A model maker who builds large-scale military transporters needs a rolling chassis for an eight-wheeled tractor at 1:8, steered and driven by radio. It will pull a loaded trailer at outdoor shows, over paving, ramps and short grass, in dry but dusty weather. The front of the trailer will rest on the frame over the rear axles. A cab built by someone else will be set on the front half later, so the chassis must offer a level base for it.

The chassis is lifted by hand at its two ends, and is serviced at a club bench with hand tools. It runs among spectators: a stop within reach on the vehicle, and any loss of radio signal, must both stop the drive.

| Need | Target or limit |
|---|---|
| Number a year | 10 |
| Wheel diameter, to suit the scale | 180 to 230 mm |
| Payload over the rear axles | 15 kg |
| Drive power and supply | 250 W, 24 V |
| Mass without payload | at most 20 kg |
| Length | at most 1,200 mm |
| Width, wheels straight | at most 440 mm |
| Height without cab | at most 350 mm |
| Ground clearance, standing level | at least 60 mm |
| Speed at full power | 6 to 9 km/h |
| Continuous force at the tyres, laden, on short grass | at least 80 N |
| Turning radius, laden, to the middle of the rear axles | at most 3 m |
| Rise or dip that any one wheel follows | at least 12 mm |
| Base for the cab | at least 300 x 250 mm, for a 2 kg cab |
| Running time at full power | at least 10 min |

The designer's answer:

**What each wheel carries**

I budget 17 kg for the chassis. Motor, battery and steering sit forward, so about 11 kg rests on the front four wheels, 27 N each. The other 6 kg and the 15 kg payload put 21 x 9.81 / 4 = 52 N on each rear wheel. In round figures I count 30 N in front and 50 N behind.

Short grass may give a friction of only 0.35. Four driven rear wheels would then pull 200 x 0.35 = 70 N, which is too little. All eight give 314 x 0.35 = 110 N, so every axle is driven.

**A frame to lift by its ends**

A flat 5 mm aluminium plate, 110 mm wide, is the simplest frame. Lifted by its ends at 20 kg it sags about 39 mm. Two 25 x 15 x 2 mm box rails sag about 2 mm and see about 18 MPa where they are drilled, so I take rails of 6063-T6.

The hubs lie 30 mm below the rails, so the wheel brackets need something lower to hold them. A folded trough of 2 mm 5052-H32 hangs between the rails and is 76 mm wide inside. It comes in three lengths, and the steering rods pass through the gaps. Each bracket has a 22 mm spigot in holes reamed in line through both trough walls.

**Drive in a 76 mm trough**

The motor gives 250 W at 2,750 rpm, or 0.87 Nm. It is 102 mm across, too big for the trough, so it stands crosswise on top. One chain stage from 11 teeth would need a 152-tooth wheel, 307 mm across. Three stages, 11:38, 11:22 and 11:22, give 13.8:1 with nothing larger than 38 teeth. The axles turn at 199 rpm. At 92% efficiency they get 11 Nm, which is 107 N at a 103 mm tyre radius.

Differentials would let one lifted wheel take all the drive. I leave them out and accept that the tyres scrub in turns.

The chains are size 25, 6.35 mm pitch. On paving, at a friction of 0.8, the rear tyres can put 160 x 103 / 22.3 = 740 N into the chain that feeds them. That chain has two rows, good for about 1,050 N. The front axles need 96 x 103 / 22.3 = 443 N, within the 600 N or so of one row. The second chain feeds all eight wheels; at the controller's limit, twice the rated torque, it sees 2 x 0.87 x 3.45 / 0.0113 = 531 N. The sprockets, apart from the motor's, and the gearcase's two shafts are C45. A 10 mm hexagon joins them there, and an 8 mm one joins the axle sprockets to the drive shafts.

Every chain has its own take-up: a sliding motor plate, acetal idlers in slots, jockeys on eccentrics, and a ball-bearing roller where the second chain pulls over its tensioner.

**The same wishbones at eight corners**

Each wheel hangs on two equal wishbones, 54 mm between pivots, milled from 6061-T6. The drive shaft is also 54 mm between joint centres and moves parallel to them, so it needs no sliding joint. At the steered wheels the outer joint lies on the kingpin axis. Cups and shafts are 42CrMo4, with the cups induction hardened.

The wheel bearings stand 15 mm apart. In a laden turn the outer one takes (50 x 23.5 + 40 x 103) / 15 = 353 N, against a static rating of about 840 N. At twice the load that is 706 N, a narrow margin.

The wheel is a bought pneumatic trolley wheel, 206 mm across. A slotted flange on the hub drives its eight inner ribs, and three radial screws only keep it on.

**Springs in front, beams behind**

Springs all round would be the obvious choice. A 3.5 N/mm spring that acts 31 mm out on a 54 mm arm gives 1.15 N/mm at the wheel. The payload adds 37 N a wheel, so the rear would sink 32 mm, more than twice the travel. Springs three times as stiff would hold it up. Without the payload, though, they would carry less than 15 N each at the wheel, and let it drop less than 5 mm into a dip.

Only the front has springs, with 15 mm of travel each way. At the rear a 12 mm thick beam on each side shares the load between its two wheels through drop links. It rocks 12 degrees, which lets one wheel rise 21 mm as the other drops. The links stand 36 mm out on the 54 mm arms, so each carries 50 x 54 / 36 = 75 N, and each beam pivot 150 N. They hang 20.6 mm outside the root of the pivot's 10 mm journal, which sees 150 x 20.6 / 82 = 38 MPa.

**Two steered axles from one lever**

The second axle stands 422 mm ahead of the middle of the rear pair. Left straight, it would plough sideways in every turn. One servo therefore turns a lever between the front axles, and four rods lead from it to the knuckles. At 39 degrees of lever the first axle turns 26 degrees inside and 21.5 outside, the second 17 and 15. That fits a radius of about 1.5 m.

To turn all four wheels at rest takes about 0.86 Nm each (30 N x 0.8 x 36 mm), or 1.8 Nm at the lever. The servo gives 4 Nm for short spells and stalls at 6. A spring coupling yields at 5 Nm, and a bronze bush takes the rods' side forces off the servo.

**Making ten a year**

Ten sets don't justify dies or moulds. Sheet parts are laser cut and bent with an inside radius of one thickness. Flat plates are laser cut, with small holes and threads made in jigs. Brackets, wishbones and knuckles are milled; the wishbones' inside corners have a 5.5 mm radius to suit a cutter. Bushes, hubs and spacers are turned. Only the regulator's case is printed.

**Power, stop and wiring**

A 25.2 V, 3 Ah lithium-ion pack hangs between the rails under a lid that carries controller, fuses and relay. The controller is limited to 28 A; the motor's rated current is 14 A. Motor leads are 2.5 mm². A latching button on the left deck drops the relay, which parts the motor from the controller and shorts it. The receiver sets neutral when the signal is lost.

**Assembly and service**

Rails, end members and the outer troughs are joined first, then the brackets. Each hub carrier is built on the bench with its shaft and wishbones, and slid in. Struts and beams follow, then the complete gearcase from above, tie rods, servo and middle trough. Chains, battery box, floor and motor come next, and wheels and battery plug last. Chains close with clip links, and the jockeys' screws are reached from outside the rail. Wheels, motor, floor and battery box come off with hand tools.

**Check against the brief**

Six changes named below aren't in the model that follows yet. Only the spring rings can wait, until the cab goes on; the other five hold up its release.

- Number a year: 10, with no part that needs a die; not costed.
- Wheels: met, 206 mm.
- Payload: met by calculation; bearings to be tested on rough ground. The trailer's coupling is still to be fitted on the rails.
- Power and supply: met, 250 W at 24 V.
- Mass: 17 kg estimated without the brake, chain covers, gaiters and added chain rows; to be weighed with all of them.
- Length: met, 1,070 mm.
- Width: met, 390 mm over the front hub screws.
- Height: met, 313 mm over the motor.
- Ground clearance: met, 70 mm under the trough's rivet heads, and about 66 mm at the front with the cab on but no spring rings. It falls to 55 mm at the front when the springs are fully compressed.
- Speed: met, 7.7 km/h at rated load.
- Force at the tyres: 107 N from the motor; grip on grass to be tested.
- Turning radius: to be tested. Scrub of the locked axles may widen the linkage's 1.5 m to about 2.4 m.
- Wheel movement: met behind, 21 mm, and in front without the cab, 15 mm. Missed in front with the cab on: its 4.9 N a wheel sinks the springs by 4.9 / 1.15 = 4 mm and leaves about 11 mm of rise. A ring 4.9 x 54 / 31 / 3.5 = 2.4 mm thick must go under each front spring with the cab, and gives the 15 mm back.
- Cab base: met, 323 x 278 mm between the end ties and the upturned edges, with an open middle. The cab must clear the motor with its brake and chain cover, the aerial, and the regulator and leads in the open middle. At 2 kg it puts about 7 MPa in the floor's long angles.
- Running time: 3 Ah / 14 A = 13 min; to be tested.
- Stop and signal loss: provided on the level; to be tested. On a ramp both need the brake named below. A cab on the base would cover the button, so that must move to a post on the left rail behind the floor, above the tyres and clear of the trailer.

The weak spots are my own trades. The chains and universal joints run open to dust, and the joints must get rubber gaiters. Fingers can reach the chains too, so sheet covers must guard every chain, also where the gearcase and the trough's ends stand open, with slit rubber flaps over the gaps where the steering rods swing. The rear has no springs but its tyres. There is no parking brake or slipping clutch. A shorted motor doesn't hold on a ramp, so the motor must give way to one with a spring-applied brake on its rear shaft end, held off only while the radio calls for drive and the stop button is out. Its torque has to be worked out for the steepest ramp with the loaded trailer. Hard braking may put about 680 N in the single-row chain to the front axles, above its working load for a moment, and 256 x 103 / 22.3 / 2 = 591 N in the second chain, which leaves next to no margin. Both chains must get a second row.

design.py (build123d, millimetres) builds the pieces and their assembly, and ends with product, the parts list, where each made piece names the folder of its shop programs. Its other words: bodies: what moves as one, the first standing still; joins: how the copies of a body hold; joints: a tree, each at 0 in the pose drawn; stops: copies that meet at the end of a range; loops: pins that close a linkage; couples: gears, screws, belts and cables; rolls: how it runs on the floor; springs: their two ends; cables: drawn only; order: each copy with the way it comes from, and how far; show: about six seconds of the product at work; along: threaded on before the wire is fixed; bends: pressed aside as the other moves; carries: the load of its use; yearly: how many are made in a year; spec: the ratings, loads, sizes and flows of such a product; drives: what moves each axis; tools: tool points with their payload. Part 1 of 4:

FILE: design.py
"""Eight-wheel radio-controlled tractor chassis, 1:8. X points forward, Y left, Z up."""
from collections import defaultdict
from math import acos, asin, atan2, cos, degrees, dist, hypot, pi, radians, sin, tan

from build123d import *


# ---------------------------------------------------------------- chain: ANSI size 25
PITCH, ROLLER_D, CHAIN_INSIDE, LINK_T, LINK_H, TOOTH_W, ROW_PITCH = 6.35, 3.3, 3.2, 0.75, 5.8, 2.8, 6.4
SMALL, MIDDLE, LARGE = 11, 22, 38  # teeth
REDUCTION = LARGE / SMALL * (MIDDLE / SMALL) ** 2

# ---------------------------------------------------------------- axles and wheels
HUB_Z, HALF_TRACK = 103, 152
PAIR = 222  # 35 pitches, less the slack of the chain
AXLE_X = {1: 160 + PAIR, 2: 160, 3: -151, 4: -151 - PAIR}
TYRE_R, TYRE_W, TREAD, LUGS = HUB_Z, 58, 3, 36
RIM_R, BEAD_R, RIM_RIBS, RIM_BORE, RIM_BOSS, RIM_IN, RIM_OUT = 58.5, 50, 8, 20, 28, -2, 37  # 4-inch trolley wheel
RIB_T, DRIVER_D, DRIVER_T, DRIVER_SLOT = 2.4, 44, 3, 2.5  # a slotted flange on the hub sleeve drives the rim by its eight inner ribs
SIDEWALL_RIBS = ((63.5, 25.9), (78, 28.5))
VALVE_R, VALVE_Z, VALVE_ANGLE = 31, 7, 45
WHEEL_TURN = {1: -98, 2: -6, 3: -64, 4: -37}

# ---------------------------------------------------------------- frame
FRAME_TOP, FRAME_Y, RAIL_W, RAIL_H, RAIL_WALL = 158, 55, 15, 25, 2
FRAME_X = (-497, 573)
END_BAR, END_PLUG, END_PLAY = 7, 16, 0.4  # the plugs lie against the top and outer walls of the rails
RAIL_X = (FRAME_X[0] + END_BAR, FRAME_X[1] - END_BAR)
RAIL_IN, RAIL_Y, RAIL_Z, RAIL_UNDER = FRAME_Y - RAIL_W, FRAME_Y - RAIL_W / 2, FRAME_TOP - RAIL_H / 2, FRAME_TOP - RAIL_H
END_H, END_SCREW, END_SIDE_Z = RAIL_H - 2 * RAIL_WALL - END_PLAY, 6, -5
BELLY_T, BELLY_TOP, BELLY_CREASE, BELLY_UNDER, BELLY_LEAN = 2, 146, 97, 72, 15
BELLY_IN = RAIL_IN - BELLY_T
BELLY_X = {"rear": (RAIL_X[0], 222), "middle": (252, 288), "front": (322, 512)}  # the tie rods pass between them
RIVET_Z, BELLY_RIVETS, GEAR_SCREWS = 140, (-466, -332, -219, -82, 40, 345, 440, 489), (138, 214, 259, 281)
CRUSH_SLEEVE = (7, 4.2, RAIL_W - RAIL_WALL)  # carries a gearcase screw across the hollow rail
CLEAR = {3: 3.4, 4: 4.5, 5: 5.5, 6: 6.6}
THREAD = {3: 0.5, 4: 0.7, 5: 0.8, 6: 1, 16: 1}
RIVET_HOLE, POST_RIVET_HOLE, LEAD_IN, END_FLOAT = 3.1, 4.1, 0.3, 0.1

# ---------------------------------------------------------------- one corner
HINGE_Y, HINGE_Z, ARM_L, JOINT_OUT = 52, 23, 54, 10
INNER_JOINT_Y = HINGE_Y + JOINT_OUT
KINGPIN_Y = INNER_JOINT_Y + ARM_L
ARM_T, ARM_HALF, ARM_LEG, ARM_WINDOW, ARM_BAR, PRONG_HALF, ARM_END_R = 10, 37, 10, 24, 41, 20, 4
STRUT_ARM, LINK_ARM = 31, 36
HINGE_D, HINGE_ROD, HINGE_SCREW, DOWEL_D = 6, 5.9, 8, 5
BRACKET_HALF, BRACKET_H, BRACKET_T, CHEEK_OUT, BOSS_D, SIDE_PLAY = 45, 58, 4, 18, 26, 0.2
BRACKET_BOLTS = [(x, z) for x in (-19, 19) for z in (1, 16)]
SPIGOT_D, SPIGOT_L = 22, 1.8  # centres each bracket in holes that are reamed in line through both walls of the belly
AXLE_HEX, AXLE_HEX_Z, AXLE_PILOT, AXLE_SCREW_Y, AXLE_FLOAT = 8, (-61, -43), 10, 5, 0.4  # the shafts slide in their sprocket until the set screws are tightened
SEAT_D, SHAFT_D, BEARING_W, FLANGE_D, FLANGE_T, RING_D = 19, 10, 5, 21, 1, 12.9  # flanged bearing F6800
CARRIER_W, BLOCK_Y = 24, (11, 29 - END_FLOAT)  # the wheel bearings stand 15 apart
YOKE_BACK, YOKE_WEB, YOKE_TIP, YOKE_GAP, YOKE_H, YOKE_HOLE = -18, -12, 6.5, 18.1, 28, 18
LOCK_PAD, LOCK_PAD_Z = -7.5, (3.5, 10.5)  # a pad on the yoke's web stops the knuckle at 27 degrees
KNUCKLE_W, KNUCKLE_H, CHAMBER_D, STEER_ARM, STEER_INSET, STEER_T = 28, 34, 21.5, 74, 5.5, 5
BUSH_D, BUSH_FLANGE, BUSH_L, BUSH_BORE = 6, 11, 11.2, 4.1
CUP_D, CUP_BORE, CUP_LIP, CUP_FLOOR, CUP_BACK, SHOULDER_D, SHANK_END, SHANK_PIN = 18, 13.2, 4.5, -7, -9, 12.5, -60, -43
BALL_D, BALL_TIP, NECK_D, NECK_R, BALL_SLOT, BALL_SLOT_DEEP, BARREL_D, BARREL_L, PIN_D = 13, 5.5, 6.5, 2, 3.2, 4.6, 7, 11, 3
SLEEVE_Y = KINGPIN_Y + BLOCK_Y[1] + END_FLOAT + FLANGE_T
SLEEVE_L, SLEEVE_SEAT, SLEEVE_BORE, RIM_SCREW_Z = HALF_TRACK + RIM_OUT - SLEEVE_Y, HALF_TRACK + RIM_IN - SLEEVE_Y, 32, 33
SPACER_L = BLOCK_Y[1] + END_FLOAT - BLOCK_Y[0] - 2 * (BEARING_W - FLANGE_T)  # the hub screw clamps the inner rings and leaves the balls free
RUN, PRESS = 0.05, 0.02  # play of a running fit, interference of a press fit
SEAT_BORE = SEAT_D - PRESS / 2  # N7 for the bearings' outer rings

# ---------------------------------------------------------------- front struts
TRAVEL, STRUT_X, STRUT_TOP = 15, 55.1, (66, 162)
ARM_SWING = degrees(asin(TRAVEL / ARM_L))
EYE_D, STRUT_SEAT, STRUT_GUIDE, SEAT_OD = 10, 34, 56, 16
DAMPER_D, DAMPER_BORE, DAMPER_ROD, PISTON, BUMP_RUBBER = 11, 9, 3.5, (41, 44), 10  # the rubber takes the last 6 of the wheel's rise
SPRING_WIRE, SPRING_OD, SPRING_COILS, SPRING_FREE, SPRING_FITTED = 1.6, 15.5, 7, 49, 40  # 3.5 N/mm, 32 N at ride height
STRUT_SPACER = STRUT_X - EYE_D / 2 - (BUSH_L - FLANGE_T - EYE_D) / 2 - FLANGE_T - ARM_HALF
POST_T, POST_TAB, POST_RIVETS = 12, 8, (139, 147)

# ---------------------------------------------------------------- rear balance beams
PIVOT_X, PIVOT_Z, BEAM_Y, BEAM_T, BEAM_ROCK = (AXLE_X[3] + AXLE_X[4]) / 2, 147, 75, 12, 12
PIVOT_D, PIVOT_COLLAR, PIVOT_SPIGOT, BEAM_BORE, TIE_D, TIE_L, TUBE_D, TUBE_BORE = 10, 15, 12, 13, 6, 184, 10, 7
PAD_D, PAD_Z, PAD_NOTCH, PAD_SCREW_Z = 30, (0.4, 20), 11, 5
EYE_W, EYE_BALL, EYE_RING, EYE_NECK, EYE_SHANK = 7, 9.5, (14, 5.25), 7.8, 24  # rod end M4, ISO 12240-4 series K
EYE_STAND, SHORT_STAND, ROD_D, ROD_GRIP, ROD_THREAD, THIN_NUT = 4, 2, 6, 8, 12, 2  # a spacer under each ball lets its rod tilt
EYE_OUT = EYE_STAND + EYE_W / 2
LINK_X, LINK_Z = PAIR / 2 - ARM_HALF - EYE_OUT, 3

# ---------------------------------------------------------------- steering
LEVER_X, LEVER_Z, LEVER_LOCK, LEVER_STOP, LEVER_POSE = 261, 108, 39, 40, 35  # the servo's end points lie just short of the stops
LEVER_PINS = {1: (47, 4), 2: (-32, -6)}  # for the left rods; the rear pair crosses, so that the inner wheel turns further
# Spacers at lever and knuckle, by axle and side; the short ones keep the rods clear of both strands of the front chain at full lock and full travel
TIE_STANDS = {(1, 1): (SHORT_STAND, SHORT_STAND), (2, 1): (EYE_STAND, SHORT_STAND), (1, -1): (SHORT_STAND, EYE_STAND), (2, -1): (EYE_STAND, EYE_STAND)}
SAVER_D, SAVER_H, SAVER_PCD, SAVER_Z, SAVER_FLOOR, SAVER_TORQUE, SPLINE_D, SPLINE_L = 26, 13, 14, 126, 4, 5, 8, 6  # its sprung cam gives way before the servo stalls
LEVER_JOURNAL, LEVER_PILOT, LEVER_COLLAR = 20, 6, 1
LEVER_FLOAT = 0.8  # room at each end of the bush, since the servo sets the height of the lever's hub
LEVER_BUSH_D, LEVER_FLANGE, LEVER_SPIGOT, LEVER_BUSH_PCD = 32, (42, 4), (30, 2), 36  # a greased bush under the shelf takes the rods' forces off the servo
SERVO_X, SERVO_W, SERVO_Z, SERVO_TAB, SERVO_TAB_T = (-49, 17), 30, (-6.8, 45), 9, 3
SERVO_SEAT = RAIL_UNDER + CRUSH_SLEEVE[2]
SERVO_HOLES = [(x, y) for x in (SERVO_X[0] - SERVO_TAB / 2, SERVO_X[1] + SERVO_TAB / 2) for y in (-8.5, 8.5)]

# ---------------------------------------------------------------- drive
MOTOR, COUNTER, LAY = (201, 261.5), (173.3, 183.7), (109.8, 146.6)
MOTOR_D, MOTOR_L, MOTOR_Y, MOTOR_COVER, MOTOR_SHAFT, MOTOR_FLAT, MOTOR_RIBS = 102, 76, -16, 9, 8, 3.2, 16
FOOT, FOOT_T, FOOT_DROP, FOOT_BOLTS = (111, 57), 3, 58, (95, 42)  # scooter motor foot, 4 x M6
MOTOR_WATTS, MOTOR_RPM = 250, 2750
OUTER_LANE, INNER_LANE, LONG_LANE = 26, 12, 10  # the long chain, which feeds the laden axles, has a second row outside its lane
SPROCKET_HUB, SPROCKET_SCREW, HUB_D, LARGE_HUB_D, AXLE_HUB_D, GEAR_HEX, SET_SCREW = 11, 7, 15, 25, 16, 10, 4
GEAR_T, GEAR_X, GEAR_DECK, PLATE_T, PLATE_Y, PLATE_SCREWS = 6, (90, 295), (124, 272), 3, (-42, 56), (134, 266)
PLATE_SLIDE = (-1.5, 5)  # the motor plate slides forward to tighten the motor chain
GEAR_Y, GEAR_TOP = BELLY_IN - GEAR_T / 2, MOTOR[1] - FOOT_DROP - PLATE_T
JOURNAL_D, JOURNAL_W, JOURNAL_FLANGE, JOURNAL_LIP, JOURNAL_RING = 8, 6, 22, 1.5, 11.5  # flanged bearing F698
SHAFT_HALF = BELLY_IN - GEAR_T - JOURNAL_LIP
GEAR_CHAMFER, GEAR_PIN, GEAR_PINS = 1, (4, 12), (128, 266)  # chamfers lead the gearcase in, and its pins come to rest on the rails
SHELF_T, SHELF_X, SHELF_TONGUE, SHELF_SCREWS = 4, (196, GEAR_X[1]), (217, 241), {1: (222, 236), -1: (222, 290)}
IDLER_D, IDLER_L, IDLER_BORE, IDLER_COLLAR, IDLER_PLAY, IDLER_TOP = 24, 32, 12, 16, 0.2, RAIL_UNDER - 5.5
# Idlers rise in slots of the belly: strand, inside (1) or outside (-1) the loop, place, lowest height, and the walls that hold it
IDLERS = {"Long chain": ("back", -1, 75, 114, (-1, 1)), "Rear chain": ("out", 1, -318, 111, (-1,))}
JOCKEY_D, JOCKEY_BORE, JOCKEY_W, JOCKEY_COLLAR, JOCKEY_L, JOCKEY_THROW, JOCKEY_HEAD = 22, 16, 10, 19, 15, 4, 9
# Jockeys turn on eccentrics on the left gear plate: strand, inside or outside the loop, the screw's place, and the eccentric's angle from slack to tight
# The front chain's first jockey is set once and leads it under the battery; each of the others takes up 1% of wear
JOCKEYS = {"Short chain": [("back", -1, (152, RIVET_Z), (60, 195))],
           "Front chain": [("back", -1, (270, RIVET_Z), (40, 40)), ("back", 1, (191, RIVET_Z), (-60, 120))]}
JOCKEY_SCREWS = [screw for jockeys in JOCKEYS.values() for _, _, screw, _ in jockeys]
JOCKEY_SPACER, JOCKEY_SPACER_D, JOCKEY_HOLE = 14, 8, 5.2  # with a wide washer, which keeps the short chain's jockey on its eccentric
JOCKEY_FOOT = (11, 1.5)  # the spacer's foot lies beside the chains, and bears on the gear plate when the chain pulls over the jockey in braking and reverse
# The second chain pulls over its tensioner in forward drive, so that is a roller on two ball bearings, which rises in a slot of the left gear plate
TENSIONER_X, TENSIONER_Z, TENSIONER_SLOT, TENSIONER_PRESS = 143, (171, 181), 6, 0.08
TENSIONER_BORE, TENSIONER_SEAT, TENSIONER_W, TENSIONER_FLANGE, TENSIONER_RING = 5, 16, 5, 18, 10.5  # flanged bearing F625
SLIDE_Y, SLIDE_T, SLIDE_RIVETS, SLIDE_RIVET_Y = (9, 29.5), 3, (35, 111, 187), 14  # plastic rails under the chains from axle to axle
SLIDES = {2: 1, 3: -1}  # the axle where each begins, and the way it runs

# ---------------------------------------------------------------- cab floor
SHEET_T, DECK_Z, DECK_Y, DECK_LIP, WALL_Y, LEDGE_Z, SKIRT_Y = 1.5, 226, 142, 14, 63, 199, 49.5
POST_X = {axle: AXLE_X[axle] + way * STRUT_X + BUSH_L - EYE_D / 2 - 0.1 + POST_T / 2 for axle, way in ((1, 1), (2, -1))}
FLOOR_X, FLOOR_L, POST_SPAN, POST_Y = (POST_X[1] + POST_X[2]) / 2, 353, POST_X[1] - POST_X[2], 72
STRIP_W, STRIP_T, STRIP_HALF, STRIP_RIVETS, LIP_R = 15, 3, 138, (93, 127), 3  # the strip is thick enough to lift the nose by
ANGLE_L = FLOOR_L - 2 * STRIP_W - 1
DECK_TOP, ANGLE_Y, WALL_HOLE_Z = DECK_Z + SHEET_T, WALL_Y - SHEET_T, 219
LIP_HOLES, LIP_HOLE_Z = {1: (342,), -1: (262, 405)}, DECK_Z + 9

# ---------------------------------------------------------------- electrics
BATTERY, BATTERY_X, TRAY_X, TRAY_HALF, TRAY_TOP = (130, 67, 20), 377, (300, 456), 35.7, 152
LID_T, LID_HALF, LID_EAR, LID_SCREW = 5, (76, 36), (14, 49), (58, 45)  # the lid is bolted on the rails, and the tray hangs from it
PILLAR_L, PILLAR_FLATS, BUFFER_D, BUFFER_BORE = 23, 5.5, 11, 6.4
PILLARS = [(x * (BATTERY[0] + BUFFER_D) / 2, y) for x in (-1, 1) for y in (-18, 18)]
LID_Z, TRAY_FLOOR = FRAME_TOP, FRAME_TOP - PILLAR_L
ESC, ESC_AT, FUSE, FUSE_AT, SOCKET, SOCKET_AT, EAR, EAR_T = (60, 38, 20), (-2, -16), (26, 24, 18), (-54, -15.5), (16, 18, 10), (49, 4.5), 7, 3
RELAY, RELAY_AT = (26, 24, 25), (52, -24)
BUTTON_AT, BUTTON_THREAD, BUTTON_DEEP, BUTTON_BEZEL, BUTTON_HEAD, BUTTON_STROKE = (190, 96), 16, 30, (22, 9), (30, 12), 3  # on the left deck behind the motor
AERIAL_AT, AERIAL_STUD, AERIAL_H = (158, 96), 10, 38  # beside the stop button, above all the metal of the floor
GROMMET_AT, GROMMET_HOLE = (230, 174), 9  # their leads pass the left tunnel wall here
XT60, XT60_IN, XT60_PITCH = (16, 15.5, 8), 7, 7.2
RECEIVER, RECEIVER_Z = (10, 32, 22), 166  # on the servo's front face, in the open tunnel
RECEIVER_X = LEVER_X + SERVO_X[1] + RECEIVER[0] / 2
CASE_X, CASE_Z, CASE, CASE_WALL, CASE_BASE, CASE_POST, CASE_DEEP, CASE_LOBE = 334, 226, 47, 1.8, 2, 3, 18, 7
BOARD, BOARD_T, BOARD_R, SOCKET_OUT = 42, 1.6, 3, 2
BOARD_HOLES = [(x, WALL_HOLE_Z - CASE_Z) for x in (-7, 7)]
BOARD_PLUGS = {"J1": (11, 8, 7), "J2": (-15, 9, 11.5)}  # place, width and height of the sockets at the rear edge: JST XH in, JST VH out
BLOCK, BLOCK_X, BLOCK_Z, BLOCK_WAYS = (20, 20, 14), 284, 226, (0.5, 6.5)
LEAD_D, FEED_D, SIGNAL_D, WIRE_D = 3.5, 3, 2.2, 1.4  # 2.5 mm2, 1.5 mm2, three-core servo lead, 0.35 mm2
PLUG, PLUG_AT, PLUG_WAY = (11, 6, 21), Vector(302, 38, 267), Vector(6, -2, -2).normalized()
PLUG_ACROSS = Vector(-PLUG_WAY.Y, PLUG_WAY.X).normalized()
ANGLE_HOLES = [CASE_X + x - FLOOR_X for x, _ in BOARD_HOLES] + [BLOCK_X - FLOOR_X]

X, Y, Z = Vector(1, 0, 0), Vector(0, 1, 0), Vector(0, 0, 1)
ON = (Align.CENTER, Align.CENTER, Align.MIN)
UNDER = (Align.CENTER, Align.CENTER, Align.MAX)


# ================================================================ sketches and features
def corners(points):
    """Each corner (u, v[, radius]) of a closed outline as (start, middle, end) of its arc, or as one point."""
    out = []
    for before, here, after in zip(points[-1:] + points[:-1], points, points[1:] + points[:1]):
        p = Vector(here[:2])
        if len(here) < 3:
            out.append((p,))
            continue
        a, b = (Vector(before[:2]) - p).normalized(), (Vector(after[:2]) - p).normalized()
        half = acos(a.dot(b)) / 2
        reach = here[2] / tan(half)
        out.append((p + a * reach, p + (a + b).normalized() * (here[2] / sin(half) - here[2]), p + b * reach))
    return out


def outline(points, plane=Plane.XY):
    turns = corners(points)
    with BuildSketch(plane) as sketch:
        with BuildLine():
            for here, after in zip(turns, turns[1:] + turns[:1]):
                if len(here) == 3:
                    ThreePointArc(*here)
                if (here[-1] - after[0]).length > 1e-6:
                    Line(here[-1], after[0])
        make_face()
    return sketch.sketch


def both_sides(points, axis=0):
    """Half an outline and its mirror image."""
    return points + [tuple(-c if k == axis else c for k, c in enumerate(p)) for p in reversed(points)]


def panel(x0, x1, y0, y1, r):
    return [(x0, y0, r), (x1, y0, r), (x1, y1, r), (x0, y1, r)]


def stepped(start, *steps, edge=0.3):
    """The outside (radius, z) of a turned piece from its steps (diameter, end), with broken edges."""
    points, sizes = [], [0] + [d for d, _ in steps] + [0]
    for k, (d, end) in enumerate(steps):
        r = d / 2
        points += [(r - edge, start), (r, start + edge)] if d > sizes[k] + 3 * edge else [(r, start)]
        points += [(r, end - edge), (r - edge, end)] if d > sizes[k + 2] + 3 * edge else [(r, end)]
        start = end
    return points


def half_section(profile, bore=0):
    """The section to revolve; a bore has a lead-in at each end."""
    r, start, end = bore / 2, profile[0][1], profile[-1][1]
    inside = [(r + LEAD_IN, end), (r, end - LEAD_IN), (r, start + LEAD_IN), (r + LEAD_IN, start)] if bore else [(0, end), (0, start)]
    return outline([*profile, *inside], Plane.XZ)


def folded(middle, t):
    """The section across X of a sheet, from its middle line (y, z); the bends have one thickness of inside radius."""
    line = [Vector(p) for p in middle]
    ways = [(b - a).normalized() for a, b in zip(line, line[1:])]
    sides = []
    for side in (1, -1):
        points = []
        for p, a, b in zip(line, ways[:1] + ways, ways + ways[-1:]):
            q = p + Z.cross(a + b) * (side * t / 2 / (1 + a.dot(b)))
            turn = a.cross(b).Z * side
            points.append((q.X, q.Y) if abs(turn) < 1e-9 else (q.X, q.Y, t if turn > 0 else 2 * t))
        sides.append(points)
    return outline(sides[0] + sides[1][::-1], Plane.YZ)


def on_circle(centre, r, angle):
    return Vector(centre[0] + r * cos(angle), centre[1] + r * sin(angle))


def hexagon(flats):
    """With a flat toward +X."""
    return [tuple(on_circle((0, 0), flats / 2 / cos(pi / 6), (k + 0.5) * pi / 3))[:2] for k in range(6)]


def thirds(across, start=0):
    """Three places on a circle."""
    return [on_circle((0, 0), across / 2, radians(start + 120 * k)) for k in range(3)]


def hole(at, along, d, depth, **more):
    return {"at": tuple(at), "along": tuple(along), "d": d, "depth": depth, **more}


def reamed(at, along, d, depth):
    return hole(at, along, round(d - (0.2 if d < 12 else 0.5), 1), depth, ream=d)


def tapped(at, along, size, length, through=False):
    """A tapped hole; a blind one is drilled three pitches deeper than its thread."""
    return hole(at, along, size - THREAD[size], length + (0 if through else 3 * THREAD[size]), tap=size, tap_depth=length, blind=not through)


def drill(holes):
    """Cuts a table of holes into the part being built."""
    cutters = []
    for h in holes:
        r = h.get("ream", h["d"]) / 2
        points = [(r, h["depth"]), (0, h["depth"] + (0.6 * r if h.get("blind") else 0))]
        if "tap" in h:
            points = [(h["tap"] / 2, 0), (h["tap"] / 2, h["tap_depth"])] + ([(r, h["tap_depth"]), *points] if h["blind"] else [(0, h["depth"])])
        else:
            points = [*([(r + LEAD_IN, 0), (r, LEAD_IN)] if "ream" in h else [(r, 0)]), *points]
        section = Face(Wire.make_polygon([(0, 0, 0), *[(a, 0, b) for a, b in points]]))
        cutters.append(Solid.revolve(section, 360, Axis.Z).moved(Plane(h["at"], z_dir=h["along"]).location))
    add(cutters, mode=Mode.SUBTRACT)


def turned_piece(profile, bore=0, holes=()):
    with BuildPart() as piece:
        revolve(half_section(profile, bore), Axis.Z)
        if holes:
            drill(holes)
    return piece.part


def flat_piece(points, t, holes=(), windows=()):
    with BuildPart() as piece:
        extrude(outline(points), t, dir=Z)
        for window in windows:
            extrude(outline(window), t, dir=Z, mode=Mode.SUBTRACT)
        if holes:
            drill(holes)
    return piece.part


def folded_piece(middle, t, x0, x1, holes):
    with BuildPart() as piece:
        extrude(folded(middle, t).moved(Pos(x0, 0, 0)), x1 - x0, dir=X)
        drill(holes)
    return piece.part


# ================================================================ chain geometry
def pitch_radius(teeth):
    return PITCH / 2 / sin(pi / teeth)


def tip_radius(teeth):
    return round(PITCH / 2 * (0.6 + 1 / tan(pi / teeth)) - 0.2, 1)


def chain_legs(wheels):
    """The way anticlockwise round wheels (centre, radius); one outside the loop has a negative radius.

    For each strand: its ends, its links, the angle at which it meets the next wheel, the angle of a link there and the links wrapped."""
    pairs = list(zip(wheels, wheels[1:] + wheels[:1]))
    angles = [atan2(b[1] - a[1], b[0] - a[0]) - asin((rb - ra) / dist(a, b)) - pi / 2 for (a, ra), (b, rb) in pairs]
    legs = []
    for ((a, ra), (b, rb)), meets, leaves in zip(pairs, angles, angles[1:] + angles[:1]):
        start, end, step = on_circle(a, ra, meets), on_circle(b, rb, meets), 2 * asin(PITCH / 2 / rb)
        legs.append((start, end, (end - start).length / PITCH, meets, step, (leaves - meets) / step % (2 * pi / abs(step))))
    return legs


def idler_at(chain, setting):
    _, _, x, lowest, _ = IDLERS[chain]
    return x, lowest + setting * (IDLER_TOP - lowest)


def tensioner_at(setting):
    return TENSIONER_X, TENSIONER_Z[0] + setting * (TENSIONER_Z[1] - TENSIONER_Z[0])


def jockey_at(screw, angles, setting):
    return tuple(on_circle(screw, JOCKEY_THROW, radians(angles[0] + setting * (angles[1] - angles[0]))))[:2]


def chain_wheels(chain, setting):
    """Sprockets and tensioners in the order that the chain passes them; the setting runs from 0, slack, to 1, tight."""
    driver, driver_teeth, driven, driven_teeth, *_ = STAGES[chain]
    on = {"out": [], "back": []}
    if chain in IDLERS:
        strand, side, *_ = IDLERS[chain]
        on[strand].append((idler_at(chain, setting), side * (IDLER_D + LINK_H + RUN) / 2))
    if chain == "Second chain":
        on["out"].append((tensioner_at(setting), (JOCKEY_D + LINK_H + RUN) / 2))
    for strand, side, screw, angles in JOCKEYS.get(chain, ()):
        on[strand].append((jockey_at(screw, angles, setting), side * (JOCKEY_D + LINK_H + RUN) / 2))
    return [(SHAFT_AT[driver], pitch_radius(driver_teeth)), *on["out"], (SHAFT_AT[driven], pitch_radius(driven_teeth)), *on["back"]]


def slack(chain, setting):
    return PITCH * (STAGES[chain][5] - sum(free + wrapped for _, _, free, _, _, wrapped in chain_legs(chain_wheels(chain, setting))))


def taut(chain):
    """The setting that takes the slack out of a new chain."""
    low, high = 0, 1
    while high - low > 1e-4:
        middle = (low + high) / 2
        low, high = (middle, high) if slack(chain, middle) > 0 else (low, middle)
    return low


def chain_run(chain, phase):
    """Rollers (x, z) of a chain whose driving sprocket has a tooth gap at phase, and the driven sprocket's phase."""
    wheels = chain_wheels(chain, SETTING[chain])
    legs, rollers = chain_legs(wheels), []
    spare = 1 + slack(chain, SETTING[chain]) / PITCH / sum(leg[2] for leg in legs)
    u = (radians(phase) - legs[0][3]) / legs[-1][4] % 1
    for (start, end, free, meets, step, wrapped), (centre, r) in zip(legs, wheels[1:] + wheels[:1]):
        while u < free * spare:
            rollers.append(start + (end - start) * (u / free / spare))
            u += 1
        u -= free * spare
        if centre == SHAFT_AT[STAGES[chain][2]]:
            phase = degrees(meets + u * step)
        while u < wrapped:
            rollers.append(on_circle(centre, r, meets + u * step))
            u += 1
        u -= wrapped
    return rollers, phase


SHAFT_AT = {"motor": MOTOR, "countershaft": COUNTER, "layshaft": LAY, **{f"axle {n}": (x, HUB_Z) for n, x in AXLE_X.items()}}
STAGES = {  # chain: driving shaft and teeth, driven shaft and teeth, lane, links, rows
    "Motor chain": ("motor", SMALL, "countershaft", LARGE, -OUTER_LANE, 52, 1),
    "Second chain": ("countershaft", SMALL, "layshaft", MIDDLE, OUTER_LANE, 40, 1),
    "Long chain": ("layshaft", SMALL, "axle 3", MIDDLE, -LONG_LANE, 100, 2),
    "Short chain": ("layshaft", SMALL, "axle 2", MIDDLE, INNER_LANE, 38, 1),
    "Rear chain": ("axle 3", MIDDLE, "axle 4", MIDDLE, -OUTER_LANE, 92, 1),
    "Front chain": ("axle 2", MIDDLE, "axle 1", MIDDLE, OUTER_LANE, 94, 1),
}
SETTING, PHASE, ROLLERS = {chain: taut(chain) for chain in STAGES}, {"motor": 0}, {}
for chain, (driver, _, driven, driven_teeth, *_) in STAGES.items():
    ROLLERS[chain], phase = chain_run(chain, PHASE[driver])
    wanted, tooth = WHEEL_TURN[int(driven[-1])] if "axle" in driven else 90, 360 / driven_teeth
    PHASE[driven] = phase + tooth * round((wanted - phase) / tooth)


# ================================================================ frame
def rail_holes(side):
    z = lambda height: height - RAIL_Z
    inner, outer, out = -side * RAIL_W / 2, side * RAIL_W / 2, Y * side
    holes = [hole((x, inner, z(RIVET_Z)), out, RIVET_HOLE, RAIL_WALL + 1) for x in BELLY_RIVETS]
    holes += [hole((x, outer, z(RIVET_Z)), -out, d, depth) for x in GEAR_SCREWS for d, depth in ((CRUSH_SLEEVE[0] + 0.1, RAIL_WALL + 1), (CLEAR[4], RAIL_W + 1))]
    holes += [reamed((PIVOT_X, outer, z(PIVOT_Z)), -out, PIVOT_SPIGOT, RAIL_WALL + 3), hole((PIVOT_X, inner, z(PIVOT_Z)), out, TIE_D + 0.1, RAIL_WALL + 1)]
    holes += [hole((x, outer, z(height)), -out, POST_RIVET_HOLE, RAIL_WALL + 1) for x in POST_X.values() for height in POST_RIVETS]
    holes += [hole((BATTERY_X + way * LID_SCREW[0], side * (LID_SCREW[1] - RAIL_Y), RAIL_H / 2), -Z, CLEAR[3], RAIL_H + 1) for way in (1, -1)]
    if side == 1:  # the heads of the jockeys' screws pass the outer wall and bear on the inner one
        holes += [hole((x, outer, z(height)), -out, d, depth) for x, height in JOCKEY_SCREWS for d, depth in ((JOCKEY_HEAD, RAIL_WALL + 1), (CLEAR[5], RAIL_W + 1))]
    for x in (RAIL_X[0] + END_SCREW, RAIL_X[1] - END_SCREW):
        holes += [hole((x, 0, RAIL_H / 2), -Z, CLEAR[3], RAIL_WALL + 1), hole((x, outer, END_SIDE_Z), -out, CLEAR[3], RAIL_WALL + 1)]
    return holes


def make_rail(side):
    with BuildPart() as rail:
        with BuildSketch(Plane.YZ.offset(RAIL_X[0])):
            Rectangle(RAIL_W, RAIL_H)
            Rectangle(RAIL_W - 2 * RAIL_WALL, RAIL_H - 2 * RAIL_WALL, mode=Mode.SUBTRACT)
        extrude(amount=RAIL_X[1] - RAIL_X[0])
        drill(rail_holes(side))
    return rail.part


def make_left_rail():
    return make_rail(1)


def make_right_rail():
    return make_rail(-1)


PLUG_Y, END_Z = (RAIL_IN + RAIL_WALL + END_PLAY, FRAME_Y - RAIL_WALL), FRAME_TOP - RAIL_WALL - END_H
END_OUTLINE = both_sides([(END_BAR, PLUG_Y[1], 2), (-END_PLUG, PLUG_Y[1], 1.5), (-END_PLUG, PLUG_Y[0], 1.5), (3.2, PLUG_Y[0], 3.2)], 1)
END_HOLES = [h for s in (1, -1) for h in (tapped((-END_SCREW, s * RAIL_Y, END_H), -Z, 3, 7.5), tapped((-END_SCREW, s * PLUG_Y[1], RAIL_Z + END_SIDE_Z - END_Z), Y * -s, 3, 7.5))]


def make_end_member():
    return flat_piece(END_OUTLINE, END_H, END_HOLES)


BELLY_FOOT = RAIL_IN - BELLY_T / 2 - (BELLY_CREASE - BELLY_UNDER - BELLY_T / 2) * tan(radians(BELLY_LEAN))
BELLY_LINE = both_sides([(BELLY_T / 2 - RAIL_IN, BELLY_TOP), (BELLY_T / 2 - RAIL_IN, BELLY_CREASE), (-BELLY_FOOT, BELLY_UNDER + BELLY_T / 2)])
TUBE_NOTCH = (TUBE_D + 4, BELLY_TOP - PIVOT_Z + TUBE_D / 2 + 1)
IDLER_SLOTS = [(x, side * RAIL_IN, lowest, IDLER_TOP, CLEAR[5]) for _, _, x, lowest, sides in IDLERS.values() for side in sides]
SLIDE_PLACES = {axle: [(AXLE_X[axle] + way * x, way * SLIDE_RIVET_Y, BELLY_UNDER) for x in SLIDE_RIVETS] for axle, way in SLIDES.items()}


def belly_holes(part):
    table = [(x, RIVET_Z, RIVET_HOLE) for x in BELLY_RIVETS] + [(x, RIVET_Z, CLEAR[4]) for x in GEAR_SCREWS]
    table += [(x + u, HUB_Z + v, CLEAR[4]) for x in AXLE_X.values() for u, v in BRACKET_BOLTS]
    holes = [hole((x, s * RAIL_IN, z), Y * -s, d, BELLY_T + 1.5) for x, z, d in table for s in (1, -1)]
    holes += [reamed((x, s * RAIL_IN, HUB_Z), Y * -s, SPIGOT_D, BELLY_T + 3) for x in AXLE_X.values() for s in (1, -1)]
    holes += [hole((x, RAIL_IN, z), -Y, CLEAR[5], BELLY_T + 1.5) for x, z in JOCKEY_SCREWS]
    holes += [hole(p, Z, RIVET_HOLE, BELLY_T + 1) for places in SLIDE_PLACES.values() for p in places]
    return [h for h in holes if BELLY_X[part][0] < h["at"][0] < BELLY_X[part][1]]


def make_rear_belly():
    with BuildPart() as belly:
        add(folded_piece(BELLY_LINE, BELLY_T, *BELLY_X["rear"], belly_holes("rear")))
        with Locations((PIVOT_X, 0, BELLY_TOP)):
            Box(TUBE_NOTCH[0], 2 * FRAME_Y, TUBE_NOTCH[1], align=UNDER, mode=Mode.SUBTRACT)
        for x, y, low, high, width in IDLER_SLOTS:
            with BuildSketch(Plane((x, y, (low + high) / 2), x_dir=Z, z_dir=Y)):
                SlotCenterToCenter(high - low, width)
            extrude(amount=BELLY_T + 1, both=True, mode=Mode.SUBTRACT)
    return belly.part


def make_middle_belly():
    return folded_piece(BELLY_LINE, BELLY_T, *BELLY_X["middle"], belly_holes("middle"))


def make_front_belly():
    return folded_piece(BELLY_LINE, BELLY_T, *BELLY_X["front"], belly_holes("front"))


# ================================================================ corners
CHEEK_IN, BOSS_OUT = ARM_HALF + SIDE_PLAY, INNER_JOINT_Y - JOINT_OUT - AXLE_FLOAT - FLANGE_T - RAIL_IN
BRACKET_PINS = [reamed((s * BRACKET_HALF, HINGE_Y - RAIL_IN, z), X * -s, HINGE_D, BRACKET_HALF - CHEEK_IN + 2) for z in (HINGE_Z, -HINGE_Z) for s in (1, -1)]
BRACKET_SEAT = reamed((0, BOSS_OUT, 0), -Y, SEAT_BORE, BOSS_OUT + SPIGOT_L + 2)
BRACKET_HOLES = [hole((x, BRACKET_T, z), -Y, CLEAR[4], BRACKET_T) for x, z in BRACKET_BOLTS]


def make_bracket():
    with BuildPart() as bracket:
        face = Plane(origin=(0, 0, 0), x_dir=X, z_dir=Y)
        with BuildSketch(face):
            Rectangle(2 * BRACKET_HALF, BRACKET_H)
        extrude(amount=CHEEK_OUT)
        with BuildSketch(face.offset(BRACKET_T)):
            Rectangle(2 * CHEEK_IN, BRACKET_H)
        extrude(amount=CHEEK_OUT, mode=Mode.SUBTRACT)
        with BuildSketch(face):
            Circle(BOSS_D / 2)
        extrude(amount=BOSS_OUT)
        with BuildSketch(face):
            Circle((SPIGOT_D - RUN) / 2)
        extrude(amount=-SPIGOT_L)
        drill([BRACKET_SEAT, *BRACKET_HOLES, *BRACKET_PINS])
    return bracket.part


ARM_ENDS, PRONG_IN = (-ARM_T / 2, ARM_L + ARM_T / 2), CARRIER_W / 2 + SIDE_PLAY
ARM_OUTLINE = both_sides([(ARM_HALF - ARM_LEG, ARM_WINDOW, 5.5), (ARM_HALF - ARM_LEG, ARM_ENDS[0]), (ARM_HALF, ARM_ENDS[0]), (ARM_HALF, ARM_BAR, 2),
                          (PRONG_HALF, ARM_BAR + 3, 5.5), (PRONG_HALF, ARM_ENDS[1]), (PRONG_IN, ARM_ENDS[1]), (PRONG_IN, ARM_BAR - 1, 5.5)])
ARM_HOLES = [*[reamed((s * ARM_HALF, 0, 0), X * -s, HINGE_D, ARM_LEG + 2) for s in (1, -1)], hole((PRONG_HALF, ARM_L, 0), -X, DOWEL_D + 0.1, 2 * PRONG_HALF + 1),
             tapped((ARM_HALF, STRUT_ARM, 0), -X, 4, 10), tapped((-ARM_HALF, LINK_ARM, 0), X, 4, 10)]


def make_wishbone():
    with BuildPart() as arm:
        extrude(outline(ARM_OUTLINE), ARM_T / 2, both=True)
        rows = arm.edges().filter_by(Axis.X).group_by(Axis.Y)
        fillet(rows[0] + rows[-1], ARM_END_R)
        drill(ARM_HOLES)
    return arm.part


HINGE_END = BRACKET_HALF + END_FLOAT  # the screws seat on the pin's ends, and leave the bracket's cheeks unloaded
HINGE_PROFILE = stepped(-HINGE_END, (HINGE_ROD, HINGE_END), edge=0.2)
HINGE_TAPS = [tapped(Z * (s * HINGE_END), Z * -s, 4, HINGE_SCREW + 1.5) for s in (1, -1)]


def make_hinge_pin():
    return turned_piece(HINGE_PROFILE, holes=HINGE_TAPS)


CARRIER_PINS = [reamed((CARRIER_W / 2, -JOINT_OUT, z), -X, DOWEL_D - PRESS, CARRIER_W + 2) for z in (HINGE_Z, -HINGE_Z)]
YOKE_OUTLINE = both_sides([(YOKE_BACK, YOKE_H, 6), (YOKE_TIP, YOKE_H, 2), (YOKE_TIP, YOKE_GAP), (YOKE_WEB, YOKE_GAP, 5.2), (YOKE_WEB, LOCK_PAD_Z[1], 5.2), (LOCK_PAD, LOCK_PAD_Z[0], 2)], 1)
YOKE_HOLES = [hole((0, YOKE_BACK, 0), Y, YOKE_HOLE, LOCK_PAD - YOKE_BACK + 1), reamed((0, 0, YOKE_H), -Z, BUSH_D, 2 * YOKE_H + 2)]
UPRIGHT_OUTLINE = both_sides([(BLOCK_Y[1], 16, 4), (4, YOKE_H + 1, 8), (-16, YOKE_H + 1, 5), (-16, 17, 5), (BLOCK_Y[0], 17, 5.2)], 1)
HUB_SEAT = reamed((0, BLOCK_Y[0], 0), Y, SEAT_BORE, BLOCK_Y[1] - BLOCK_Y[0] + 2)


def make_yoke():
    with BuildPart() as yoke:
        extrude(outline(YOKE_OUTLINE, Plane.YZ), CARRIER_W / 2, both=True)
        drill(CARRIER_PINS + YOKE_HOLES)
    return yoke.part


def make_upright():
    with BuildPart() as upright:
        extrude(outline(UPRIGHT_OUTLINE, Plane.YZ), CARRIER_W / 2, both=True)
        drill([*CARRIER_PINS, HUB_SEAT])
    return upright.part


KNUCKLE_NOSE = [(-KNUCKLE_W / 2, BLOCK_Y[1], 1), (-KNUCKLE_W / 2, -1, 3), (-5, -6.5, 3), (5, -6.5, 3), (KNUCKLE_W / 2, -1, 3)]
KNUCKLE_BODY = KNUCKLE_NOSE + [(KNUCKLE_W / 2, BLOCK_Y[1])]
KNUCKLE_PLAN = KNUCKLE_NOSE + [(KNUCKLE_W / 2, 12, 5.2), (36, -4, 20), (STEER_ARM + 6, -STEER_INSET - 6.5, 5.5), (STEER_ARM + 6, -STEER_INSET + 5.5, 5.5), (40, 7, 20), (KNUCKLE_W / 2 + 2, BLOCK_Y[1], 3)]
KINGPIN_HOLES = [tapped((0, 0, s * KNUCKLE_H / 2), Z * -s, 4, KNUCKLE_H / 2 - 6, through=True) for s in (1, -1)]
STEER_EYE = hole((STEER_ARM, -STEER_INSET, STEER_T / 2), -Z, 4.1, STEER_T)


def make_knuckle():
    with BuildPart() as knuckle:
        extrude(outline(KNUCKLE_BODY), KNUCKLE_H / 2, both=True)
        extrude(outline(KNUCKLE_PLAN), STEER_T / 2, both=True)
        drill([hole((0, BLOCK_Y[0], 0), -Y, CHAMBER_D, 20), HUB_SEAT, *KINGPIN_HOLES, STEER_EYE])
    return knuckle.part


BUSH_PROFILE = stepped(0, (BUSH_FLANGE, FLANGE_T), (BUSH_D - RUN, BUSH_L), edge=0.2)


def make_pivot_bush():
    return turned_piece(BUSH_PROFILE, BUSH_BORE)


# Both shafts end in the cup of a universal joint. It is induction hardened and packed with grease, and its barrel is of hard shaft steel
JOINT_SHAFT_PROFILE, STUB_PROFILE = (stepped(end, (SHAFT_D, -JOINT_OUT), (SHOULDER_D, CUP_BACK), (CUP_D, CUP_LIP), edge=0.4) for end in (AXLE_HEX_Z[0], SHANK_END))
CUP_EYE, STUB_PIN = hole((CUP_D / 2, 0, 0), -X, PIN_D + 0.1, CUP_D + 1), hole((SHAFT_D / 2, 0, SHANK_PIN), -X, PIN_D, SHAFT_D + 1)
STUB_TAP = tapped((0, 0, SHANK_END), Z, 5, 10)
CUP_MOUTH = 0.5
CUP_PROFILE = [(CUP_BORE / 2, CUP_FLOOR, 0.5), (CUP_BORE / 2, CUP_LIP - CUP_MOUTH), (CUP_BORE / 2 + CUP_MOUTH, CUP_LIP)]
AXLE_KEY, HEX_LEAD_IN = hexagon(AXLE_HEX - RUN), 1.4
JOINT_SHAFT_PROFILE[:2] = [(SHAFT_D / 2 - HEX_LEAD_IN, AXLE_HEX_Z[0]), (SHAFT_D / 2, AXLE_HEX_Z[0] + HEX_LEAD_IN)]


def make_joint_shaft():
    """Output shaft at the frame; its hexagon slides into the axle's sprocket."""
    with BuildPart() as shaft:
        revolve(half_section(JOINT_SHAFT_PROFILE), Axis.Z)
        revolve(half_section(CUP_PROFILE), Axis.Z, mode=Mode.SUBTRACT)
        with BuildSketch(Plane.XY.offset(AXLE_HEX_Z[0])):
            Circle(SHAFT_D)
            Polygon(*AXLE_KEY, align=None, mode=Mode.SUBTRACT)
        extrude(amount=AXLE_HEX_Z[1] - AXLE_HEX_Z[0], mode=Mode.SUBTRACT)
        drill([CUP_EYE])
    return shaft.part


def make_stub_axle():
    with BuildPart() as shaft:
        revolve(half_section(STUB_PROFILE), Axis.Z)
        revolve(half_section(CUP_PROFILE), Axis.Z, mode=Mode.SUBTRACT)
        drill([CUP_EYE, STUB_PIN, STUB_TAP])
    return shaft.part


BALL_EYES = [reamed((0, BALL_D / 2, z), -Y, BARREL_D, BALL_D + 1.5) for z in (ARM_L / 2, -ARM_L / 2)]


def make_half_shaft():
    with BuildPart() as shaft:
        with BuildSketch(Plane.XZ) as section:
            Rectangle(NECK_D, ARM_L)
            with Locations((0, ARM_L / 2), (0, -ARM_L / 2)):
                Circle(BALL_D / 2)
            fillet([v for v in section.vertices() if abs(abs(v.X) - NECK_D / 2) < 1e-6], NECK_R)
            Rectangle(BALL_D, ARM_L + 2 * BALL_TIP, align=(Align.MIN, Align.CENTER), mode=Mode.INTERSECT)
        revolve(axis=Axis.Z)
        for way in (1, -1):
            with Locations((0, 0, way * (ARM_L / 2 - BALL_SLOT_DEEP + BALL_D / 2))):
                Box(2 * BALL_D, BALL_SLOT, BALL_D, mode=Mode.SUBTRACT)
        drill(BALL_EYES)
    return shaft.part


BARREL_PROFILE = stepped(-BARREL_L / 2, (BARREL_D - RUN, BARREL_L / 2))
BARREL_HOLES = [reamed((BARREL_D / 2, 0, 0), -X, PIN_D - PRESS, BARREL_D + 2)]


def make_barrel():
    return turned_piece(BARREL_PROFILE, holes=BARREL_HOLES)


SPACER_PROFILE, SPACER_BORE = stepped(0, (SHOULDER_D + 0.3, SPACER_L), edge=0.2), SHAFT_D + 0.1


def make_bearing_spacer():
    return turned_piece(SPACER_PROFILE, SPACER_BORE)


SLEEVE_PROFILE = stepped(0, (SHOULDER_D + 0.3, SLEEVE_SEAT - DRIVER_T), (DRIVER_D, SLEEVE_SEAT), (RIM_BORE - 3 * RUN, SLEEVE_L))
RIM_SCREWS = thirds(2, VALVE_ANGLE)  # they only keep the wheel on
SLEEVE_HOLES = [hole((RIM_BORE / 2, 0, KINGPIN_Y - SHANK_PIN - SLEEVE_Y), -X, PIN_D, RIM_BORE + 1),
                *[tapped(way * (RIM_BORE / 2) + Z * (HALF_TRACK + RIM_SCREW_Z - SLEEVE_Y), -way, 3, RIM_BORE / 2 - 1.5, through=True) for way in RIM_SCREWS]]
SLEEVE_SOCKET = {**reamed((0, 0, 0), Z, SHAFT_D + PRESS, SLEEVE_BORE), "blind": True}
SINK_D = 11.2  # ISO 10642 M5


def make_front_hub_sleeve():
    with BuildPart() as sleeve:
        revolve(half_section(SLEEVE_PROFILE), Axis.Z)
        with BuildSketch(), PolarLocations(0, RIM_RIBS, 180 / RIM_RIBS):
            SlotCenterPoint((DRIVER_D / 2, 0), (RIM_BOSS / 2, 0), DRIVER_SLOT)
        extrude(amount=SLEEVE_SEAT, mode=Mode.SUBTRACT)
        drill([SLEEVE_SOCKET, hole((0, 0, 0), Z, CLEAR[5], SLEEVE_L), *SLEEVE_HOLES])
    return sleeve.part


def make_rear_hub_sleeve():
    with BuildPart() as sleeve:
        add(make_front_hub_sleeve())
        with Locations((0, 0, SLEEVE_L)):
            CounterSinkHole(CLEAR[5] / 2, SINK_D / 2, counter_sink_angle=90)
    return sleeve.part


# ================================================================ struts and posts
def strut_length(swing):
    return dist(STRUT_TOP, (HINGE_Y + STRUT_ARM * cos(radians(swing)), HUB_Z - HINGE_Z + STRUT_ARM * sin(radians(swing))))


STRUT_L = strut_length(0)
STRUT_STROKE = [round(strut_length(s * ARM_SWING) - STRUT_L, 2) for s in (1, -1)]
ROD_SEAT = STRUT_L - STRUT_SEAT - SPRING_FITTED
STRUT_EYE = reamed((EYE_D / 2, 0, 0), -X, BUSH_D, EYE_D + 2)
STRUT_SPACER_PROFILE = stepped(0, (9, STRUT_SPACER))

def make_strut_body():
    """A bought oil damper; its seals and the piston's holes are left out"""
    with BuildPart() as body:
        revolve(half_section(stepped(-6, (EYE_D, 7), (DAMPER_D, STRUT_SEAT - 2), (SEAT_OD, STRUT_SEAT), (DAMPER_D, STRUT_GUIDE), edge=0.4)), Axis.Z)
        revolve(half_section([(DAMPER_BORE / 2, z + stroke) for z, stroke in zip(PISTON, STRUT_STROKE)]), Axis.Z, mode=Mode.SUBTRACT)
        drill([hole(Z * STRUT_GUIDE, -Z, DAMPER_ROD + RUN, STRUT_GUIDE - PISTON[1]), STRUT_EYE])
    return body.part


def make_strut_rod():
    steps = (EYE_D, ROD_SEAT - 2), (SEAT_OD, ROD_SEAT), (DAMPER_D, ROD_SEAT + 3), (DAMPER_ROD, STRUT_L - PISTON[1]), (DAMPER_BORE - RUN, STRUT_L - PISTON[0])
    return turned_piece(stepped(-6, *steps, edge=0.4), holes=[STRUT_EYE])


def make_strut_spring():
    with BuildPart() as spring:
        Cylinder(SPRING_OD / 2, SPRING_FITTED, align=ON)
        Hole(SPRING_OD / 2 - SPRING_WIRE)
    return spring.part


def make_bump_rubber():
    return turned_piece([(DAMPER_BORE / 2, 0), (DAMPER_BORE / 2 - 1, BUMP_RUBBER)], DAMPER_ROD)


def make_strut_spacer():
    return turned_piece(STRUT_SPACER_PROFILE, BUSH_BORE)


POST_IN, POST_STEP = WALL_Y + SHEET_T + 0.3, LEDGE_Z - 2 * SHEET_T - 0.5
POST_RELIEF = POST_TAB * tan(radians(ARM_SWING))  # the foot slopes like the upper wishbone at full rise, which passes under it
POST_OUTLINE = [(FRAME_Y, RAIL_UNDER), (FRAME_Y + POST_TAB, RAIL_UNDER + POST_RELIEF), (FRAME_Y + POST_TAB, STRUT_TOP[1] - 7), (POST_Y + 1, STRUT_TOP[1] - 4, 3), (POST_Y + 1, LEDGE_Z),
                (POST_Y + 7, DECK_Z - 10), (POST_Y + 7, DECK_Z), (POST_IN, DECK_Z), (POST_IN, POST_STEP), (SKIRT_Y + SHEET_T + 0.3, POST_STEP), (SKIRT_Y + SHEET_T + 0.3, FRAME_TOP), (FRAME_Y, FRAME_TOP)]
POST_HOLES = [*[hole((FRAME_Y + POST_TAB, z, POST_T / 2), -X, POST_RIVET_HOLE, POST_TAB + 1) for z in POST_RIVETS],
              tapped((*STRUT_TOP, POST_T), -Z, 4, POST_T + 2, through=True), tapped((POST_Y, DECK_Z, POST_T / 2), -Y, 4, 9)]


def make_post():
    return flat_piece(POST_OUTLINE, POST_T, POST_HOLES)


# ================================================================ balance beams and rods
BEAM_END, BEAM_TOP = PAIR / 2 - PAD_NOTCH, 10
BEAM_OUTLINE = both_sides([(14, -11, 30), (74, -2.5, 30), (BEAM_END, 0), (BEAM_END, BEAM_TOP)])
BEAM_HOLES = [reamed((0, 0, BEAM_T), -Z, BEAM_BORE, BEAM_T + 2), *[h for s in (1, -1) for h in (
    tapped((s * LINK_X, LINK_Z, BEAM_T), -Z, 4, BEAM_T + 2, through=True), tapped((s * BEAM_END, PAD_SCREW_Z, BEAM_T / 2), X * -s, 4, 11))]]
BUSH_IN = BEAM_Y - BEAM_T / 2 - FLANGE_T
BEAM_BUSH_PROFILE = stepped(0, (16, FLANGE_T), (BEAM_BORE + 2.5 * PRESS, BEAM_T + 2 * FLANGE_T), edge=0.2)
PIVOT_L = BUSH_IN + BEAM_T + 2 * FLANGE_T + END_FLOAT - FRAME_Y
# The spigot crosses the hollow rail and meets its inner wall, so that the threaded rod clamps solid metal
PIVOT_PROFILE = stepped(RAIL_WALL - RAIL_W, (PIVOT_SPIGOT - RUN, 2 * END_FLOAT), (PIVOT_COLLAR, BUSH_IN - END_FLOAT - FRAME_Y), (PIVOT_D - RUN - 1.5 * PRESS, PIVOT_L))
TUBE_PROFILE = stepped(-RAIL_IN, (TUBE_D, RAIL_IN), edge=0.2)
PAD_PROFILE = [(PAD_D / 2 - 0.5, PAD_Z[0]), (PAD_D / 2, PAD_Z[0] + 0.5), (PAD_D / 2, PAD_Z[1], 3), (PAD_D / 2 - 4, PAD_Z[1])]
PAD_SEAT, PAD_DISH, PAD_STEP = 5, (20, 1), BEAM_TOP + 0.1
PAD_HOLES = [hole((PAD_D / 2, 0, PAD_SCREW_Z), -X, CLEAR[4], PAD_D), hole((PAD_D / 2, 0, PAD_SCREW_Z), -X, 7.5, PAD_D / 2 - PAD_SEAT)]


def make_beam():
    return flat_piece(BEAM_OUTLINE, BEAM_T, BEAM_HOLES)


def make_beam_bush():
    return turned_piece(BEAM_BUSH_PROFILE, PIVOT_D)


def make_pivot_sleeve():
    return turned_piece(PIVOT_PROFILE, TIE_D + 0.1)


def make_cross_tube():
    return turned_piece(TUBE_PROFILE, TUBE_BORE)


def make_beam_pad():
    with BuildPart() as pad:
        revolve(half_section(PAD_PROFILE), Axis.Z)
        with Locations((0, 0, PAD_Z[1])):
            Hole(PAD_DISH[0] / 2, PAD_DISH[1])
        with Locations((-PAD_NOTCH, 0, PAD_STEP)):  # a step that lies on the beam's end
            Box(PAD_D, PAD_D, PAD_D, align=(Align.MAX, Align.CENTER, Align.MAX), mode=Mode.SUBTRACT)
        drill(PAD_HOLES)
    return pad.part


TIE_ROD_L = {axle: hypot(LEVER_X + x - AXLE_X[axle] + way * STEER_ARM, KINGPIN_Y - STEER_INSET - y) for (axle, (x, y)), way in zip(LEVER_PINS.items(), (1, -1))}
DROP_LINK_L = hypot(PIVOT_Z + LINK_Z - HUB_Z + HINGE_Z, HINGE_Y + LINK_ARM - BEAM_Y - BEAM_T / 2 - EYE_OUT)


def rod_profile(centres):
    end = centres / 2 - EYE_SHANK + ROD_GRIP
    return stepped(-end, (4, ROD_THREAD - end), (ROD_D, end - ROD_THREAD), (4, end), edge=0.5)


def make_front_tie_rod():
    return turned_piece(rod_profile(TIE_ROD_L[1]))


def make_rear_tie_rod():
    return turned_piece(rod_profile(TIE_ROD_L[2]))


def make_drop_link():
    return turned_piece(rod_profile(DROP_LINK_L))


# ================================================================ steering lever
SAVER_HOLES, LEVER_BUSH_PLACES = thirds(SAVER_PCD), thirds(LEVER_BUSH_PCD)
LEVER_TOP, SHELF_Z = LEVER_Z + STEER_T / 2, RAIL_UNDER - SHELF_T
LEVER_OUTLINE = both_sides([(LEVER_PINS[1][0] + 5.5, LEVER_PINS[1][1] + 5, 5), (-6, SAVER_D / 2, 12), (-20, 7, 8), (LEVER_PINS[2][0] - 5.5, 7 - LEVER_PINS[2][1], 4)], 1)
LEVER_HOLES = [*[tapped((x, s * y, STEER_T), -Z, 4, STEER_T + 2, through=True) for x, y in LEVER_PINS.values() for s in (1, -1)],
               *[hole(p + Z * STEER_T, -Z, 3.2, STEER_T + 1) for p in SAVER_HOLES], reamed((0, 0, STEER_T), -Z, LEVER_PILOT, STEER_T + 2)]
LEVER_HUB_L = SAVER_Z - LEVER_TOP
LEVER_HUB_PROFILE = stepped(-4, (LEVER_PILOT - RUN, 0), (LEVER_JOURNAL - RUN, LEVER_HUB_L - LEVER_COLLAR), (SAVER_D - 2, LEVER_HUB_L), edge=0.2)
LEVER_HUB_TAP, LEVER_HUB_HOLES = tapped((0, 0, -4), Z, 4, 8), [hole(p + Z * LEVER_HUB_L, -Z, 3.2, LEVER_HUB_L + 1) for p in SAVER_HOLES]
LEVER_BUSH_PROFILE = stepped(LEVER_TOP + LEVER_FLOAT - SHELF_Z, (LEVER_BUSH_D, -LEVER_FLANGE[1]), (LEVER_FLANGE[0], 0), (LEVER_SPIGOT[0] - 2 * END_FLOAT, LEVER_SPIGOT[1]))
LEVER_RECESS = (SAVER_D + 1, SAVER_Z - LEVER_COLLAR - LEVER_FLOAT - SHELF_Z)
LEVER_BUSH_HOLES = [tapped(p, -Z, 3, LEVER_FLANGE[1] + 1.5, through=True) for p in LEVER_BUSH_PLACES]


def make_steering_lever():
    return flat_piece(LEVER_OUTLINE, STEER_T, LEVER_HOLES)


def make_lever_hub():
    return turned_piece(LEVER_HUB_PROFILE, holes=[LEVER_HUB_TAP, *LEVER_HUB_HOLES])


def make_lever_bush():
    return turned_piece(LEVER_BUSH_PROFILE, LEVER_JOURNAL, [hole(Z * LEVER_RECESS[1], Z, LEVER_RECESS[0], LEVER_SPIGOT[1] - LEVER_RECESS[1]), *LEVER_BUSH_HOLES])


def lever_pin(axle, side):
    """In plan."""
    x, y = LEVER_PINS[axle]
    return X * LEVER_X + Vector(x, side * y).rotate(Axis.Z, LEVER_POSE)


# ================================================================ gearcase and sprockets
FOOT_HOLES = [(u * FOOT_BOLTS[0] / 2, MOTOR_L / 2 + v * FOOT_BOLTS[1] / 2) for u in (1, -1) for v in (1, -1)]
BOLT_RELIEF = [p for x in (MOTOR[0] + FOOT_BOLTS[0] / 2, MOTOR[0] - FOOT_BOLTS[0] / 2) for p in ((x + 12, GEAR_TOP), (x + 12, GEAR_TOP - 9, 3), (x - 9, GEAR_TOP - 9, 3), (x - 9, GEAR_TOP))]
GEAR_OUTLINE = [(GEAR_X[0], RAIL_UNDER, 4), (GEAR_X[1], RAIL_UNDER, 2), (GEAR_X[1], FRAME_TOP - 4, 4), (GEAR_DECK[1], FRAME_TOP + 6, 8), (GEAR_DECK[1], GEAR_TOP), *BOLT_RELIEF, (GEAR_DECK[0], GEAR_TOP), (GEAR_X[0], FRAME_TOP + 6, 10)]
SLOT_R = TENSIONER_SLOT / 2
GEAR_WINDOWS = [panel(205, 260, 156, 184, 8), panel(TENSIONER_X - SLOT_R, TENSIONER_X + SLOT_R, TENSIONER_Z[0] - SLOT_R, TENSIONER_Z[1] + SLOT_R, SLOT_R)]
GEAR_SEATS = [reamed((*c, GEAR_T), -Z, SEAT_BORE, GEAR_T + 2) for c in (COUNTER, LAY)]
GEAR_PIN_Z = FRAME_TOP + GEAR_PIN[0] / 2
